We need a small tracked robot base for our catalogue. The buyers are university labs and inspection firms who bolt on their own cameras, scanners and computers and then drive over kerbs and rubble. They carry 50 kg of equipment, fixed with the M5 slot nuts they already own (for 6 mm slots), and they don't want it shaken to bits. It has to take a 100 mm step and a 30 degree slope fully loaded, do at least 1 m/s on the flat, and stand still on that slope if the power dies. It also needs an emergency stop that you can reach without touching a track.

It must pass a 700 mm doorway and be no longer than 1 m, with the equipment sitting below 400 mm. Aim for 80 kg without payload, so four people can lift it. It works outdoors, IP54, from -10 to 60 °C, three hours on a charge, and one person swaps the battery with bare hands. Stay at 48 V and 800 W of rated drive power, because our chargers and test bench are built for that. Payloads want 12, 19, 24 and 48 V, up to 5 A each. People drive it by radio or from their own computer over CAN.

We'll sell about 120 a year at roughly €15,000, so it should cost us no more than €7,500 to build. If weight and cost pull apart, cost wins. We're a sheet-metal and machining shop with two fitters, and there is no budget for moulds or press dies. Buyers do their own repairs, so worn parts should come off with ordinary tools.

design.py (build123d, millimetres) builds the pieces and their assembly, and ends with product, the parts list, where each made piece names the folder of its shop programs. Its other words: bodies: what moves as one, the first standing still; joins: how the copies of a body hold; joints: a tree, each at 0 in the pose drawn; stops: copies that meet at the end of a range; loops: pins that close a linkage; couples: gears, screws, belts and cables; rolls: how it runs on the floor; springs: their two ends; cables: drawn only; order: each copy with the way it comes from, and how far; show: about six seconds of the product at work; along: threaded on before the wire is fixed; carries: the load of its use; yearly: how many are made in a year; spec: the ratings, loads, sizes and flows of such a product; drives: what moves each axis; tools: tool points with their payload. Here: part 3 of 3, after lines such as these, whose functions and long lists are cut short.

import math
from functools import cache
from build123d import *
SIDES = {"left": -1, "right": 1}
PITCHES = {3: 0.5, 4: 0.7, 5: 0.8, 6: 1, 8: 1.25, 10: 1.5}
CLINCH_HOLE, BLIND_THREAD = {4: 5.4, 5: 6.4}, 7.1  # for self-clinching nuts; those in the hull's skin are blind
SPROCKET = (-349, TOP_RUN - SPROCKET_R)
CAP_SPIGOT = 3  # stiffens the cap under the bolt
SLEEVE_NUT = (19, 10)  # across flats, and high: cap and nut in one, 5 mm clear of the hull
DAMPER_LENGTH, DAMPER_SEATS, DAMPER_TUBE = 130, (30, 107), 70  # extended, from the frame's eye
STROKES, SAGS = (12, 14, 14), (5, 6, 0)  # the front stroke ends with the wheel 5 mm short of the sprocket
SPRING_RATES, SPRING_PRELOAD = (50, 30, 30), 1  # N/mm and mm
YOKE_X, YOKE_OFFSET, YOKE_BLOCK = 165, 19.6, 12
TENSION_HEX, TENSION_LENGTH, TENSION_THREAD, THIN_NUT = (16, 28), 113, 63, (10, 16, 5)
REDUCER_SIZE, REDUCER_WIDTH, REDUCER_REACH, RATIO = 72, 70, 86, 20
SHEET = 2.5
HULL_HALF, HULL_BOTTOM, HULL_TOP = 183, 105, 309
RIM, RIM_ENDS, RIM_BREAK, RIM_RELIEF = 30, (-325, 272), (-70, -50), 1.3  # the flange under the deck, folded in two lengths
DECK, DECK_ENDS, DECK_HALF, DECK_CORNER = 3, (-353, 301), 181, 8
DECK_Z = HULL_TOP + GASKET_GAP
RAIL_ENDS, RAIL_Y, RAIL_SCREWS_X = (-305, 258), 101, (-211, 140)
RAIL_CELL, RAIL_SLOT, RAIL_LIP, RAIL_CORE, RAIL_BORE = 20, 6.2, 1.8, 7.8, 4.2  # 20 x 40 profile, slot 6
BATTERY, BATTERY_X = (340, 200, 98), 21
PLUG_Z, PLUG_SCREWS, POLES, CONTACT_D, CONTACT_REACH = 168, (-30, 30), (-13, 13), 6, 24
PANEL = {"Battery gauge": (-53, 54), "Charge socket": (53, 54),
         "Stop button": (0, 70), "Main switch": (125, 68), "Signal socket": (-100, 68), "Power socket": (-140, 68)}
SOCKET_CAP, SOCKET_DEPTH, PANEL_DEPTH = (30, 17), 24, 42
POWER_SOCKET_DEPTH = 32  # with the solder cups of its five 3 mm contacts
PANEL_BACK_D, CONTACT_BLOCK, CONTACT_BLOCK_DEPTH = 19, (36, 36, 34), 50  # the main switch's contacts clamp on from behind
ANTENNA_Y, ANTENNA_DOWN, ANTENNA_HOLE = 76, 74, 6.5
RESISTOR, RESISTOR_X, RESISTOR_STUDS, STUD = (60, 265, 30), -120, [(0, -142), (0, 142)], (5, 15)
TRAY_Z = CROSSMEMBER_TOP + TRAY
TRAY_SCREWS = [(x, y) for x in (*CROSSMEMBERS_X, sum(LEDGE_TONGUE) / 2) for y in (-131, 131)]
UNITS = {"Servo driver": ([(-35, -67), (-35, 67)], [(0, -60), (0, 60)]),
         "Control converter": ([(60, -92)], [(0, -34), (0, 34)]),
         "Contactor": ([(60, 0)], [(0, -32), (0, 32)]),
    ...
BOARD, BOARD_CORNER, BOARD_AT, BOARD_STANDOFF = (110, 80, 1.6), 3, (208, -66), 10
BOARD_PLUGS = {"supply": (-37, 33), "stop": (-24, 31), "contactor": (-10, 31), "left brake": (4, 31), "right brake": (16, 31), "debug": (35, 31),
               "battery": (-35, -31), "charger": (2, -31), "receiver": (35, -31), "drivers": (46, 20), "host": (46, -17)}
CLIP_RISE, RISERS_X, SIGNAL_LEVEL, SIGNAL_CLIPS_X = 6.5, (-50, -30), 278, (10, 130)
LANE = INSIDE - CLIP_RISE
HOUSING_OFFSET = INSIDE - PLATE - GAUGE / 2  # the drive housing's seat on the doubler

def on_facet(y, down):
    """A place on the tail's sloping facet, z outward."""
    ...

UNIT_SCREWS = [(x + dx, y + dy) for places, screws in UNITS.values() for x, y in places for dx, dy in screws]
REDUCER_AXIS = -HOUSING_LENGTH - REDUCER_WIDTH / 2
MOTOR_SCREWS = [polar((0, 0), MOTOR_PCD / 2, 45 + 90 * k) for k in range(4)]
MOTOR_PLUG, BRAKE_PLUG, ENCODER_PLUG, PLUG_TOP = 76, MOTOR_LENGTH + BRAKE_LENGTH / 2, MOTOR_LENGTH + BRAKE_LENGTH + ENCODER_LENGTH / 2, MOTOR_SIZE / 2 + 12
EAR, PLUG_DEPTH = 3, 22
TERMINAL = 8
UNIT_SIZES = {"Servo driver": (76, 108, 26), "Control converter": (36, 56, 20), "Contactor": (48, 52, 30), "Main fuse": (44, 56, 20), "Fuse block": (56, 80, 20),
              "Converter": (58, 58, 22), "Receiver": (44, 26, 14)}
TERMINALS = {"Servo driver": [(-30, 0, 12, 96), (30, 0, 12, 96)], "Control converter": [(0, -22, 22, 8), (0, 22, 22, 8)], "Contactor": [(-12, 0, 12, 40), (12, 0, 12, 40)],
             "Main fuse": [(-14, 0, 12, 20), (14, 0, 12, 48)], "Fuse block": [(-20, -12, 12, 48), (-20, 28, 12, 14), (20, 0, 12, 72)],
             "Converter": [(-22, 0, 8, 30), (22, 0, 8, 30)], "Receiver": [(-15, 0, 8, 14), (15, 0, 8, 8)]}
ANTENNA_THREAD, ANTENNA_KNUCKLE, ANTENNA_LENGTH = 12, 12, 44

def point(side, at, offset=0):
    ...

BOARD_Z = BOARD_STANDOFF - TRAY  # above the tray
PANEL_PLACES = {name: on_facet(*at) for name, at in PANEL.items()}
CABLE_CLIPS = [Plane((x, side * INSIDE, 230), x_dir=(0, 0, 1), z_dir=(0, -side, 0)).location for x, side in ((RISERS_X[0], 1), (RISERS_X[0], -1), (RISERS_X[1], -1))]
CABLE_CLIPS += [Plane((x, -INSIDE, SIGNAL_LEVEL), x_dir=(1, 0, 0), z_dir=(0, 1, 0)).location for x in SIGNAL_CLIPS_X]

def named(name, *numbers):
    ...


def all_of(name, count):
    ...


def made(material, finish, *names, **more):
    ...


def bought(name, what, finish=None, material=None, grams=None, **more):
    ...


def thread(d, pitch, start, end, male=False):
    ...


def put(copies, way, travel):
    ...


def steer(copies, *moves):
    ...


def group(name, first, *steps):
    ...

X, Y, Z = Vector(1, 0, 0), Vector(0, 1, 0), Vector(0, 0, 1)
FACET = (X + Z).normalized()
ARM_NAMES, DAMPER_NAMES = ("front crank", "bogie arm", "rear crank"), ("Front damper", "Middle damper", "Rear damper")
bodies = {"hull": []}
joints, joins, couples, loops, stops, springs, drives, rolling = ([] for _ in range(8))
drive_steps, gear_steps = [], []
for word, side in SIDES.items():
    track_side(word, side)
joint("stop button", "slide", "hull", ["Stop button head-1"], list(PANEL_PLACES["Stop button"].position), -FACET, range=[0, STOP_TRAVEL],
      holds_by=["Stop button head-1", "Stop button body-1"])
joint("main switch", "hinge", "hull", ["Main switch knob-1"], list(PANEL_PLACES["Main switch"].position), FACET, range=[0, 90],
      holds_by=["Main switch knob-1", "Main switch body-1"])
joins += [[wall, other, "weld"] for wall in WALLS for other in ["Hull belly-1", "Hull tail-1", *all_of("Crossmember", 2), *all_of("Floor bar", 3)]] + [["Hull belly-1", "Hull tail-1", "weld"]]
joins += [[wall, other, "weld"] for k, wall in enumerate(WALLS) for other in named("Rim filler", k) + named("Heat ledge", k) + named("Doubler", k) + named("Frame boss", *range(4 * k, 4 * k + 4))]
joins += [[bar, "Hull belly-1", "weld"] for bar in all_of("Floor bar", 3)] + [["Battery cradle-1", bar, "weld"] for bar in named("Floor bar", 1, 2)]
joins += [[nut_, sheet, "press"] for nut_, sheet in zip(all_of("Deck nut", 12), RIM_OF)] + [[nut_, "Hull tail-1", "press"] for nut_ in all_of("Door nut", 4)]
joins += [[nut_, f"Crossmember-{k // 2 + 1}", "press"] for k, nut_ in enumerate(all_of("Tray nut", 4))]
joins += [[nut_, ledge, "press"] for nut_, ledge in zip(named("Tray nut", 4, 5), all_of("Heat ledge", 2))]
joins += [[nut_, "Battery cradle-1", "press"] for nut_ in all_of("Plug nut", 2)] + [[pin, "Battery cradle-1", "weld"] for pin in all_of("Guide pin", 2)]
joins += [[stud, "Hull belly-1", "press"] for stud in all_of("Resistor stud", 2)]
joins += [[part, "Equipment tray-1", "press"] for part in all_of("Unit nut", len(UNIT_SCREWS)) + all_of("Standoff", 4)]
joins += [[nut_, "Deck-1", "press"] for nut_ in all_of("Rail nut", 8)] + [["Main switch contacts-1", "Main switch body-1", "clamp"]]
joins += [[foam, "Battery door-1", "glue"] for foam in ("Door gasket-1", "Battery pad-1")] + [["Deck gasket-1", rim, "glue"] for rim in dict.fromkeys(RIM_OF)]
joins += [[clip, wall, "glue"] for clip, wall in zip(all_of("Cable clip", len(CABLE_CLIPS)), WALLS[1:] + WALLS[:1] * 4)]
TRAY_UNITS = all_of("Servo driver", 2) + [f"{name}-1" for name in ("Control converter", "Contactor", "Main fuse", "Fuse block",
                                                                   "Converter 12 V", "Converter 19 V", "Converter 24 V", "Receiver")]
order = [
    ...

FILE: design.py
    group("cradle", ["Battery cradle-1"], put(all_of("Plug nut", 2) + all_of("Guide pin", 2), X, 10)),
    *[group(f"crossmember {k + 1}", named("Crossmember", k), put(named("Tray nut", 2 * k, 2 * k + 1), -Z, 25)) for k in range(2)],
    *[group(f"{word} ledge", named("Heat ledge", k), put(named("Tray nut", 4 + k), -Z, 25)) for k, word in enumerate(SIDES)],
    {"put": ["Hull belly-1"]}, put(named("Deck nut", 8, 9), -Z, 10), put(all_of("Resistor stud", 2), -Z, 20), put(all_of("Floor bar", 3), Z, 220), put(["@cradle"], Z, 220),
    put(["@left wall"], -Y, 60), put(["@right wall"], Y, 60),
    put(["@crossmember 1"], X, 400), put(["@left ledge"], X, 340), put(["@right ledge"], X, 340), put(["@crossmember 2"], X, 200), put(["@tail"], X, 120),
    put(["Battery plug-1", *all_of("Battery contact", 2)], -X, 35), put(all_of("Plug screw, nylon patch", 2), -X, 15),
    steer(named("Cable clip", 0), -Y * 50, Z * 100), steer(all_of("Cable clip", len(CABLE_CLIPS))[1:], Y * 50, Z * 100),
    put(["Brake resistor-1"], Z, 220), put(all_of("Resistor nut", 2), Z, 20),
    *drive_steps, *gear_steps,
    put(all_of("Panel gasket", len(PANEL)), FACET, 10), put(["Stop button body-1", "Stop button head-1"], FACET, 60), put(["Main switch body-1", "Main switch knob-1"], FACET, 60),
    put(["Battery gauge-1", "Charge socket-1", "Signal socket-1", "Power socket-1", "Antenna-1"], FACET, 40),
    *[steer([nut_], -FACET * 45, -X * 30 - Y * (y / 8), Z * 45, -X * 70, Z * 70) for nut_, (y, _) in zip(all_of("Panel nut", len(PANEL)), PANEL.values())],
    steer(["Antenna nut-1"], -FACET * 30, -X * 25, Z * 25, -X * 80, Z * 80), steer(["Main switch contacts-1"], -FACET * 28, -X * 14 - Y * 30, Z * 50, -X * 80, Z * 80),
    group("tray", ["Equipment tray-1"], put(all_of("Unit nut", len(UNIT_SCREWS)) + all_of("Standoff", 4), -Z, 15), put(TRAY_UNITS, Z, 40),
          put(all_of("Unit screw, nylon patch", len(UNIT_SCREWS)), Z, 40), put(["Controller board-1"], Z, 20), put(all_of("Board screw, nylon patch", 4), Z, 15)),
    put(["@tray"], Z, 100), put(all_of("Tray screw, thread lock", len(TRAY_SCREWS)), Z, 90), put(["Deck gasket-1"], Z, 20), put(all_of("Deck washer", 12), Z, 10),
    group("deck", ["Deck-1"], put(all_of("Rail nut", 8), -Z, 15), put(all_of("Rail", 2), Z, 20), put(all_of("Rail screw, thread lock", 8), Z, 35)),
    put(["@deck"], Z, 40), put(all_of("Deck screw, nylon patch", 12), Z, 20), put(["Battery-1"], X, 400),
    group("door", ["Battery door-1"], put(["Door gasket-1", "Battery pad-1"], -X, 20), put(all_of("Door washer", 4), -X, 10)),
    put(["@door"], X, 30), put(all_of("Thumb screw washer", 4), X, 10), put(all_of("Thumb screw", 4), X, 20)]

STEEL, STAINLESS, SHEET_ALLOY = "mild steel S235", "stainless steel 303", "aluminium 5052-H32"
WHITE, GREY, BLACK = "#f3f0ee paint", "zinc steel", "#2b2b2b plastic"
MOTOR = "brushless servo motor 48 V 400 W 1.27 N m 3000 rpm with 1000-line encoder and spring-applied brake 2 N m 12 V 7 W, 60 mm flange"
REDUCER = "right-angle planetary reducer 20:1, 45 N m rated, hollow output 20 mm"
DAMPERS = [f"coil-over damper {DAMPER_LENGTH} mm, stroke {stroke} mm, spring {rate} N/mm, preloaded {SPRING_PRELOAD} mm" for stroke, rate in zip(STROKES, SPRING_RATES)]
DAMPER_PARTS = {"body": ("black paint", "steel", 120), "rod": ("steel", "steel", 90), "spring": ("dark grey paint", "spring steel", 130)}
HEAVY_WASHER, BATTERY_PLUG = "heavy washer DIN 7349 8.4 x 21 x 4", "blind-mate battery plug 60 V 100 A, 2 power and 4 small contacts, for a floating mount"
WHEEL_BEARING_NAME = "double-row ball bearing 3202-2RS C3 15 x 35 x 15.9"
STOP_BUTTON, MAIN_SWITCH = "emergency stop button 22 mm, latching, normally closed, IP65", "rotary main switch 22 mm, two positions, IP65"
BLIND_M5, BLIND = "blind self-clinching nut M5, 11.2 long", {size: [thread(size, PITCHES[size], (0, 0, -0.9), (0, 0, BLIND_THREAD - 0.9))] for size in (4, 5)}
PANEL_THREAD = [thread(22, 1, (0, 0, 0), (0, 0, -14), male=True)]
pieces = {
    **made(STEEL, WHITE, "Hull belly", "Hull tail", "Left hull side", "Right hull side", "Rim filler", "Doubler", "Frame boss", "Crossmember", "Floor bar", "Heat ledge", "Battery cradle", "Guide pin"),
    **made(SHEET_ALLOY, WHITE, "Deck", "Battery door", "Left side plate", "Right side plate"),
    **made(SHEET_ALLOY, "aluminium", "Equipment tray"),
    **made("aluminium 6063-T6", "aluminium", "Rail"),
    **made("aluminium 6061-T6", "aluminium", "Drive housing", "Sprocket hub"),
    **made("foam", "light grey foam", "Deck gasket", "Door gasket", "Battery pad"),
    **made("FR4", "green", "Controller board"),
    **made("alloy steel 42CrMo4", "nickel", "Drive shaft"),
    **made("alloy steel 42CrMo4", GREY, "Axle cap", "Damper post"),
    **made("acetal (POM)", BLACK, "Sprocket half", "Wheel", "Return roller"),
    **made(STEEL, GREY, "Clamp disc", "Frame plate", "Crank plate", "Arm plate", "Bogie plate", "Pivot hub", "Yoke cheek", "Tension anchor", "Spring seat"),
    **made(STEEL, GREY, "Yoke block", threads=[thread(10, 1.5, (0, 0, 0), (0, 0, YOKE_BLOCK))]),
    **made("free-cutting steel 11SMnPb30", GREY, "Frame tie", "Frame spacer", "Post spacer", "Axle spacer", "Buffer pin"),
    **made("free-cutting steel 11SMnPb30", GREY, "Sleeve nut", threads=[thread(10, 1.5, (0, 0, -CAP_SPIGOT), (0, 0, SLEEVE_NUT[1]))]),
    **made("structural steel S355", GREY, "Welded axle", "Clamped axle", "Stop pin"),
    **made(STAINLESS, "stainless steel", "Pivot pin", "Bogie pin", "Eye pin"),
    **made(STAINLESS, "stainless steel", "Tension screw", threads=[thread(10, 1.5, (0, 0, TENSION_LENGTH - TENSION_THREAD), (0, 0, TENSION_LENGTH), male=True)]),
    **made("stainless steel 304", "stainless steel", "Take-up spring"),

    **bought("Track", "endless rubber track 100 x 60 x 34, aramid cords", "#262626 rubber", "rubber NR", 4000),
    **bought("Motor stator", MOTOR, "black paint", "aluminium", 850),
    **bought("Motor rotor", MOTOR, "steel", "steel", 430),
    **bought("Motor brake", MOTOR, "black paint", "steel", 400),
    **bought("Motor encoder", MOTOR, "black plastic", "ABS", 120),
    **bought("Reducer case", REDUCER, "aluminium", "aluminium", 1750, threads=[thread(5, 0.8, (REDUCER_REACH, y, z), (REDUCER_REACH - 12, y, z)) for y, z in MOTOR_SCREWS]),
    **bought("Reducer output", REDUCER, "steel", "steel", 450),
    **bought("Reducer input", REDUCER, "steel", "steel", 200),
    **bought("Drive bearing inner ring", "BEARING 6005"),
    **bought("Drive bearing outer ring", "BEARING 6005"),
    **bought("Wheel bearing inner ring", WHEEL_BEARING_NAME, "steel", "steel", 24),
    **bought("Wheel bearing outer ring", WHEEL_BEARING_NAME, "black rubber", "steel", 42),
    **bought("Shaft seal", "radial shaft seal DIN 3760 25 x 40 x 7, NBR", "black rubber", "rubber NBR", 9),
    **bought("Housing O-ring", "ORING 86x2"),
    **bought("Key", "parallel key DIN 6885 A 6 x 6 x 40", "steel", "steel", 11),
    **bought("Deck nut", "blind self-clinching nut M4, 11.2 long", GREY, "steel", 2, threads=BLIND[4]),
    **bought("Rail nut", BLIND_M5, GREY, "steel", 2, threads=BLIND[5]),
    **bought("Door nut", BLIND_M5, GREY, "steel", 2, threads=BLIND[5]),
    **bought("Cable clip", "self-adhesive cable clip 16 x 16, for cables to 7 mm", "black plastic", "PA6", 1),
    **bought("Pivot washer", HEAVY_WASHER, GREY, "steel", 9),
    **bought("Bogie washer", HEAVY_WASHER, GREY, "steel", 9),
    **{key: entry for name, what in zip(DAMPER_NAMES, DAMPERS) for part, look in DAMPER_PARTS.items() for key, entry in bought(f"{name} {part}", what, *look).items()},
    **bought("Buffer", "hollow rubber buffer 50 x 17 x 46, 70 Shore A", "black rubber", "rubber EPDM", 94),
    **bought("Bush", "self-lubricating flanged bush ISO 3547 16 x 18 x 17, PTFE-lined bronze", "bronze", "bronze", 8),
    **bought("Wheel circlip", "internal circlip DIN 472 35 x 1.5, zinc flake", "blackened steel", "spring steel", 3.5, flexible=True),
    **bought("Sprocket shim", "shim ring DIN 988 20 x 28 x 1", "steel", "steel", 2.4),
    **bought("Plug screw, nylon patch", "shoulder screw M4 x 6, shoulder 7 x 3.3, flat head 13", GREY, "steel", 4, threads=[thread(4, 0.7, (0, 0, 0), (0, 0, -6), male=True)]),
    **bought("Battery", "LiFePO4 battery 48 V 20 Ah, 40 A, 80 A for 10 s, with protection board, thermistor and RS-485", "dark blue paint", "steel", 9500),
    **bought("Battery plug", BATTERY_PLUG, "black plastic", "PBT", 45),
    **bought("Battery contact", BATTERY_PLUG, "gold", "copper", 12),
    **bought("Servo driver", "brushless servo driver 48 V, 15 A rated, 35 A peak, CAN, encoder input, brake chopper", "black paint", "aluminium", 350),
    **bought("Brake resistor", "brake resistor 5.6 ohm 400 W with thermal switch, aluminium case", "aluminium", "aluminium", 700),
    **bought("Contactor", "DC contactor 60 V 100 A with timed precharge and auxiliary contact, coil 12 V 3 W", "black plastic", "PBT", 200),
    **bought("Main fuse", "battery fuse box 58 V 100 A with fuses of 80 A, 20 A and 15 A", "black plastic", "PBT", 90),
    **bought("Fuse block", "fuse block 58 V, 6 ways, with 100 A minus bus", "black plastic", "PBT", 130),
    **bought("Converter 12 V", "DC-DC converter 48 V to 12 V 5 A", "aluminium", "aluminium", 130),
    **bought("Converter 19 V", "DC-DC converter 48 V to 19 V 5 A", "aluminium", "aluminium", 130),
    **bought("Converter 24 V", "DC-DC converter 48 V to 24 V 5 A", "aluminium", "aluminium", 130),
    **bought("Control converter", "DC-DC converter 48 V to 12 V 3 A", "aluminium", "aluminium", 70),
    **bought("Receiver", "2.4 GHz radio receiver 5 V, S.BUS, antenna socket", "black plastic", "ABS", 20),
    **bought("Stop button body", STOP_BUTTON, "yellow plastic", "PBT", 35, threads=PANEL_THREAD),
    **bought("Stop button head", STOP_BUTTON, "red plastic", "PBT", 15),
    **bought("Main switch contacts", "contact block for the rotary main switch, 60 V 40 A, with clamp", "black plastic", "PBT", 70),
    **bought("Main switch body", MAIN_SWITCH, "black plastic", "PBT", 25, threads=PANEL_THREAD),
    **bought("Main switch knob", MAIN_SWITCH, "black plastic", "PBT", 10),
    **bought("Battery gauge", "panel voltmeter 22 mm, 12 to 60 V, hooded, IP65", "black plastic", "PBT", 20, threads=PANEL_THREAD),
    **bought("Charge socket", "panel socket 22 mm, 4 poles, 60 V 15 A, with cap, IP67", "black plastic", "PBT", 30, threads=PANEL_THREAD),
    **bought("Signal socket", "panel socket 22 mm, 7 poles, with cap, IP67", "black plastic", "PBT", 30, threads=PANEL_THREAD),
    **bought("Power socket", "panel socket 22 mm, 5 poles with 3 mm contacts, 60 V 30 A, with cap, IP67", "black plastic", "PBT", 45, threads=PANEL_THREAD),
    **bought("Panel gasket", "flat gasket 22 x 28 x 1, EPDM", "black rubber", "rubber EPDM", 0.3),
    **bought("Panel nut", "panel nut M22 x 1", "black plastic", "PBT", 3, threads=[thread(22, 1, (0, 0, 0), (0, 0, 5))]),
    **bought("Antenna", "2.4 GHz stub antenna on SMA bulkhead with O-ring", "light grey plastic", "ABS", 10, threads=[thread(6.35, 0.706, (0, 0, 0), (0, 0, -ANTENNA_THREAD), male=True)]),
    **bought("Antenna nut", "SMA nut 1/4-36", "brass", "brass", 0.4, threads=[thread(6.35, 0.706, (0, 0, 0), (0, 0, 2))]),
    **bought("Thumb screw", "knurled thumb screw DIN 464 M5x16, nylon patch", "stainless steel", "stainless steel", 16, threads=[thread(5, 0.8, (0, 0, 0), (0, 0, -16), male=True)]),

    **{name: {"bought": size, "finish": GREY} for name, size in {
        "Deck washer": "ISO7089 M6", "Door washer": "ISO7089 M6", "Thumb screw washer": "ISO7089 M5", "Tray nut": "CLINCH M5", "Plug nut": "CLINCH M4", "Unit nut": "CLINCH M4",
        "Standoff": "STANDOFF M3x10", "Deck screw, nylon patch": "ISO10642 M4x12", "Rail screw, thread lock": "ISO7380 M5x18",
        "Housing screw, thread lock": "ISO7380 M8x20", "Reducer screw, thread lock": "ISO4762 M6x80", "Motor screw, thread lock": "ISO4762 M5x16",
        "Sprocket screw, thread lock": "ISO4762 M6x60", "Shaft screw, thread lock": "ISO4762 M8x20", "Resistor stud": "STUD M5x15", "Resistor nut": "ISO7040 M5",
        "Frame bolt, thread lock": "ISO4762 M10x90", "Pivot screw, thread lock": "ISO7380 M8x20", "Bogie screw, thread lock": "ISO7380 M8x20",
        "Post clip": "DIN6799 8", "Eye clip": "DIN6799 8", "Tension clip": "DIN6799 8", "Jam nut": "ISO4035 M10",
        "Axle bolt": "ISO4762 M10x110", "Short axle bolt, thread lock": "ISO4762 M10x100", "Idler bolt": "ISO4017 M10x110", "Axle nut": "ISO7040 M10",
        "Side plate screw, thread lock": "ISO7380 M5x10",
        "Tray screw, thread lock": "ISO7380 M5x10", "Unit screw, nylon patch": "ISO4762 M4x8", "Board screw, nylon patch": "ISO4762 M3x6"}.items()}}


def cable(d, finish, *corners):
    """Runs straight from corner to corner, and round each at a radius of four diameters."""
    corners = [Vector(corner) for corner in corners]
    ways = [(b - a).normalized() for a, b in zip(corners, corners[1:])]
    through = [(corners[0], ways[0])]
    for corner, before, after in zip(corners[1:], ways, ways[1:]):
        half = math.radians(before.get_angle(after)) / 2
        leg, rise = 4 * d * math.tan(half), 4 * d * (1 / math.cos(half) - 1)
        through += [(corner - before * leg, before), (corner + (after - before).normalized() * rise, (before + after).normalized()), (corner + after * leg, after)]
    through.append((corners[-1], ways[-1]))
    return {"d": d, "finish": f"{finish} rubber", "through": [["hull", [round(v, 2) for v in at], [round(v, 3) for v in way]] for at, way in through]}


def terminal(name, copy, block, along=0):
    """A place on top of one of a unit's terminal blocks."""
    (x, y), (dx, dy, *_) = UNITS[name][0][copy], TERMINALS[name][block]
    return (x + dx, y + dy + along, TRAY_Z + UNIT_SIZES[name][2] + TERMINAL)


def header(name):
    return (BOARD_AT[0] + BOARD_PLUGS[name][0], BOARD_AT[1] + BOARD_PLUGS[name][1], TRAY_Z + BOARD_Z + BOARD[2])


def up(start, level):
    return [start, (*start[:2], level)]


def arch(start, end, level):
    return up(start, level) + up(end, level)[::-1]


def from_battery(y, z, x, lane, level):
    """Out of the battery's plug, across to a lane beside the tray, and up."""
    return [(BATTERY_X - SHEET - PLUG_DEPTH, y, PLUG_Z + z), (x, y, PLUG_Z + z), (x, lane, PLUG_Z + z), (x, lane, level)]


def to_panel(name, level, aside=0, depth=SOCKET_DEPTH):
    """Back along a level, and down behind the tray to a part on the facet."""
    x, y, z = (PANEL_PLACES[name] * Pos(aside, 0, -depth)).position
    return [(x - 60, y, level), (x - 20, y, z), (x, y, z)]


def motor_leads(copy, side):
    x, y, z = point(side, SPROCKET, HOUSING_OFFSET + REDUCER_AXIS)
    phases, brake, encoder = ((x + REDUCER_REACH + plug, y, z + PLUG_TOP) for plug in (MOTOR_PLUG, BRAKE_PLUG, ENCODER_PLUG))
    brake_header = header(f"{list(SIDES)[copy]} brake")
    return [cable(6.5, "orange", *arch(terminal("Servo driver", copy, 0), phases, HIGH + 1)),
            cable(5, "green", *arch(terminal("Servo driver", copy, 0, 36 * side), encoder, HIGH - 4)),
            cable(3, "yellow", *up(brake_header, UNDER), (brake_header[0] - 50, side * BRAKE_LANE, UNDER), (brake[0] + 30, side * BRAKE_LANE, UNDER), *up(brake, UNDER)[::-1]),
            cable(4.5, "red", *arch(terminal("Contactor", 0, 0, 14 * side), terminal("Servo driver", copy, 1, -38 * side), HIGH - 2)),
            cable(4.5, "black", *arch(terminal("Fuse block", 0, 0, 6 * side), terminal("Servo driver", copy, 1, -22 * side), TOP))]


UNDER, LOW, MIDDLE, HIGH, TOP = 272, 284, 290, 297, 303  # the levels that cables cross at
BRAKE_LANE = 138
ANTENNA_FOOT = (on_facet(ANTENNA_Y, ANTENNA_DOWN) * Pos(0, 0, -ANTENNA_THREAD)).position

# 48 V, 52 A peak: battery, 100 A plug, main fuse box, and back from the minus bus, in 10 mm2.
# 48 V drive rail, 2 x 10 A (20 A peak each, with the drivers' current limit set to 2.5 N m at the motor): 80 A fuse, 100 A contactor, then 4 mm2 to each servo driver.
# The left driver switches the brake resistor (330 W down 20 degrees, laden) and reads its thermal switch, on which the robot stops.
# Each motor: three phases of 1.5 mm2 from its driver. Each encoder: a screened cable to the same driver.
# 48 V switched, 12 A: 20 A fuse, main switch, fuse block, in 4 mm2. Switched off, the board is dead, so the contactor is open and the brakes are on.
# 12 V, 19 V, 24 V and 48 V, 5 A each, out to the payload: three current-limited converters and one plain lead, each on its own way, in 1.5 mm2 to a pole of the power socket.
# The converters share their minus with the battery, so the socket's fifth pole brings all four back to the minus bus: 20 A at most, in 4 mm2. The gauge has a 1 A way.
# 12 V, 1.5 A, from the control converter on a 2 A way: brakes, contactor coil and the board, which makes 5 V for the receiver and 3.3 V for itself.
# The board talks CAN to the drivers and RS-485 to the battery. Host: CAN and serial port on the signal socket.
# Charger, 7 A: through the 15 A fuse, ahead of the main switch, and back from the minus bus, in 2.5 mm2. Its plug bridges two pilot poles to J11, which locks the drives out.
# Stop button: J2, in series with the contactor's coil on J3 and both brakes, so it cuts the drives and applies the brakes. J3 also reads the contactor's auxiliary contact.
# The board's headers differ in series or pin count, so a lead fits only its own; the two brakes' are alike, and switched together.
# Red and black leads of 3 mm and more are single wires; each other cable holds all its cores and ends at one point of its terminals
cables = [
    cable(6, "red", *from_battery(POLES[1], 0, RISERS_X[0], LANE, MIDDLE), *up(terminal("Main fuse", 0, 0), MIDDLE)[::-1]),
    cable(6, "black", *from_battery(POLES[0], 0, RISERS_X[0], -LANE, HIGH - 1), *up(terminal("Fuse block", 0, 0, -19), HIGH - 1)[::-1]),
    cable(6, "red", *arch(terminal("Main fuse", 0, 1, -18), terminal("Contactor", 0, 1, 14), TOP)),
    cable(4.5, "red", *up(terminal("Main fuse", 0, 1, 18), HIGH), *to_panel("Main switch", HIGH, 8, CONTACT_BLOCK_DEPTH)),
    cable(4.5, "red", *up(terminal("Fuse block", 0, 1), TOP), *to_panel("Main switch", TOP, -8, CONTACT_BLOCK_DEPTH)),
    cable(3.5, "red", *up(terminal("Main fuse", 0, 1), MIDDLE), *to_panel("Charge socket", MIDDLE, 4)),
    cable(3.5, "black", *up(terminal("Fuse block", 0, 0, 18), MIDDLE), *to_panel("Charge socket", MIDDLE)),
    cable(3, "white", *up(header("charger"), LOW - 6), *to_panel("Charge socket", LOW - 6, -4)),
    *[lead for copy, side in enumerate(SIDES.values()) for lead in motor_leads(copy, side)],
    cable(5, "white", *arch(terminal("Servo driver", 0, 1), (RESISTOR_X, 0, HULL_BOTTOM + SHEET + RESISTOR[2] + TERMINAL), MIDDLE + 2)),
    cable(3, "grey", *arch(terminal("Fuse block", 0, 2, -33), terminal("Control converter", 0, 1), LOW - 4)),
    cable(4, "grey", *arch(terminal("Fuse block", 0, 2, -24), terminal("Converter", 0, 1, 8), LOW)),
    cable(4, "grey", *arch(terminal("Fuse block", 0, 2, 10), terminal("Converter", 1, 0, -8), LOW)),
    cable(4, "grey", *arch(terminal("Fuse block", 0, 2, 19), terminal("Converter", 2, 0, -8), LOW)),
    cable(3, "grey", *up(terminal("Fuse block", 0, 2, 0), LOW), (200, -57, LOW), *to_panel("Battery gauge", LOW)),
    cable(3, "red", *up(terminal("Converter", 0, 0, -8), MIDDLE), *to_panel("Power socket", MIDDLE, -7, POWER_SOCKET_DEPTH)),
    cable(3, "red", *up(terminal("Fuse block", 0, 2, -12), MIDDLE), *to_panel("Power socket", MIDDLE, -4, POWER_SOCKET_DEPTH)),
    cable(4.5, "black", *up(terminal("Fuse block", 0, 0, -12), HIGH - 2), *to_panel("Power socket", HIGH - 2, 0, POWER_SOCKET_DEPTH)),
    cable(3, "red", *up(terminal("Converter", 1, 1, -8), HIGH), *to_panel("Power socket", HIGH, 4, POWER_SOCKET_DEPTH)),
    cable(3, "red", *up(terminal("Converter", 2, 1), HIGH + 3), (240, -46, HIGH + 3), *to_panel("Power socket", HIGH + 3, 7, POWER_SOCKET_DEPTH)),
    cable(3, "grey", *arch(terminal("Control converter", 0, 0), header("supply"), LOW - 5)),
    cable(3, "yellow", *up(header("stop"), LOW), *to_panel("Stop button", LOW, 0, PANEL_DEPTH)),
    cable(3.5, "yellow", *up(terminal("Contactor", 0, 1, -14), MIDDLE + 4), (110, 13, MIDDLE + 4), *up(header("contactor"), MIDDLE + 4)[::-1]),
    cable(3, "purple", *arch(terminal("Servo driver", 0, 1, -11), header("drivers"), TOP)),
    cable(3, "purple", *arch(terminal("Servo driver", 0, 0, 42), terminal("Servo driver", 1, 0, -42), LOW)),
    cable(3, "blue", *from_battery(-4, 7, RISERS_X[1], -LANE, SIGNAL_LEVEL), (header("battery")[0], -LANE, SIGNAL_LEVEL), *up(header("battery"), SIGNAL_LEVEL)[::-1]),
    cable(4, "purple", *up(header("host"), LOW - 10), *to_panel("Signal socket", 0)[1:]),
    cable(3, "blue", *arch(header("receiver"), terminal("Receiver", 0, 0), LOW - 10)),
    cable(2, "black", *up(terminal("Receiver", 0, 1), LOW - 14), (RIM_ENDS[1], ANTENNA_Y, LOW - 14), ANTENNA_FOOT - FACET * 15, ANTENNA_FOOT)]


def run(left, right, seconds, front=0, arm=0, bogie=0):
    arms = {f"{word} {name}": angle for word in SIDES for name, angle in (("front crank", front), ("bogie arm", arm), ("bogie", bogie))}
    return {"move": {"left drive": 360 * left, "right drive": 360 * right, **arms}, "seconds": seconds}


show = [{"move": {"main switch": 90}, "seconds": 0.4}, run(0.5, 0.5, 0.7), run(1, 1, 0.7, front=7), run(1.5, 1.5, 0.7, arm=8, bogie=-12), run(2, 2, 0.7, arm=8, bogie=-1.5),
        run(2.5, 2.5, 0.7), run(2.5, 3.5, 1), run(0.5, 1.5, 1.5)]

product = {
    "name": "Tracked mobile robot chassis",
    "yearly": 120,
    "pieces": pieces,
    "bodies": bodies,
    "joins": joins,
    "joints": joints,
    "stops": stops,
    "loops": loops,
    "couples": couples,
    "springs": springs,
    "drives": drives,
    "rolls": {"along": [-1, 0, 0], "wheels": rolling, "driven_by": rolling[0][0]},
    "tools": [{"on": "Rail-1", "at": [sum(RAIL_ENDS) / 2, -RAIL_Y, DECK_Z + DECK + RAIL_CELL], "payload_kg": 50}],  # the payload lies on both rails
    "carries": [{"on": all_of("Rail", 2), "newtons": 490}],
    "cables": cables,
    "order": order,
    "show": show,
    "spec": {"size": [895, 600, None], "grams": 80000, "volts": 48, "watts": 800, "ip": 54, "run_hours": 3, "use": "vehicle, outdoor", "celsius": [-10, 60]},
}
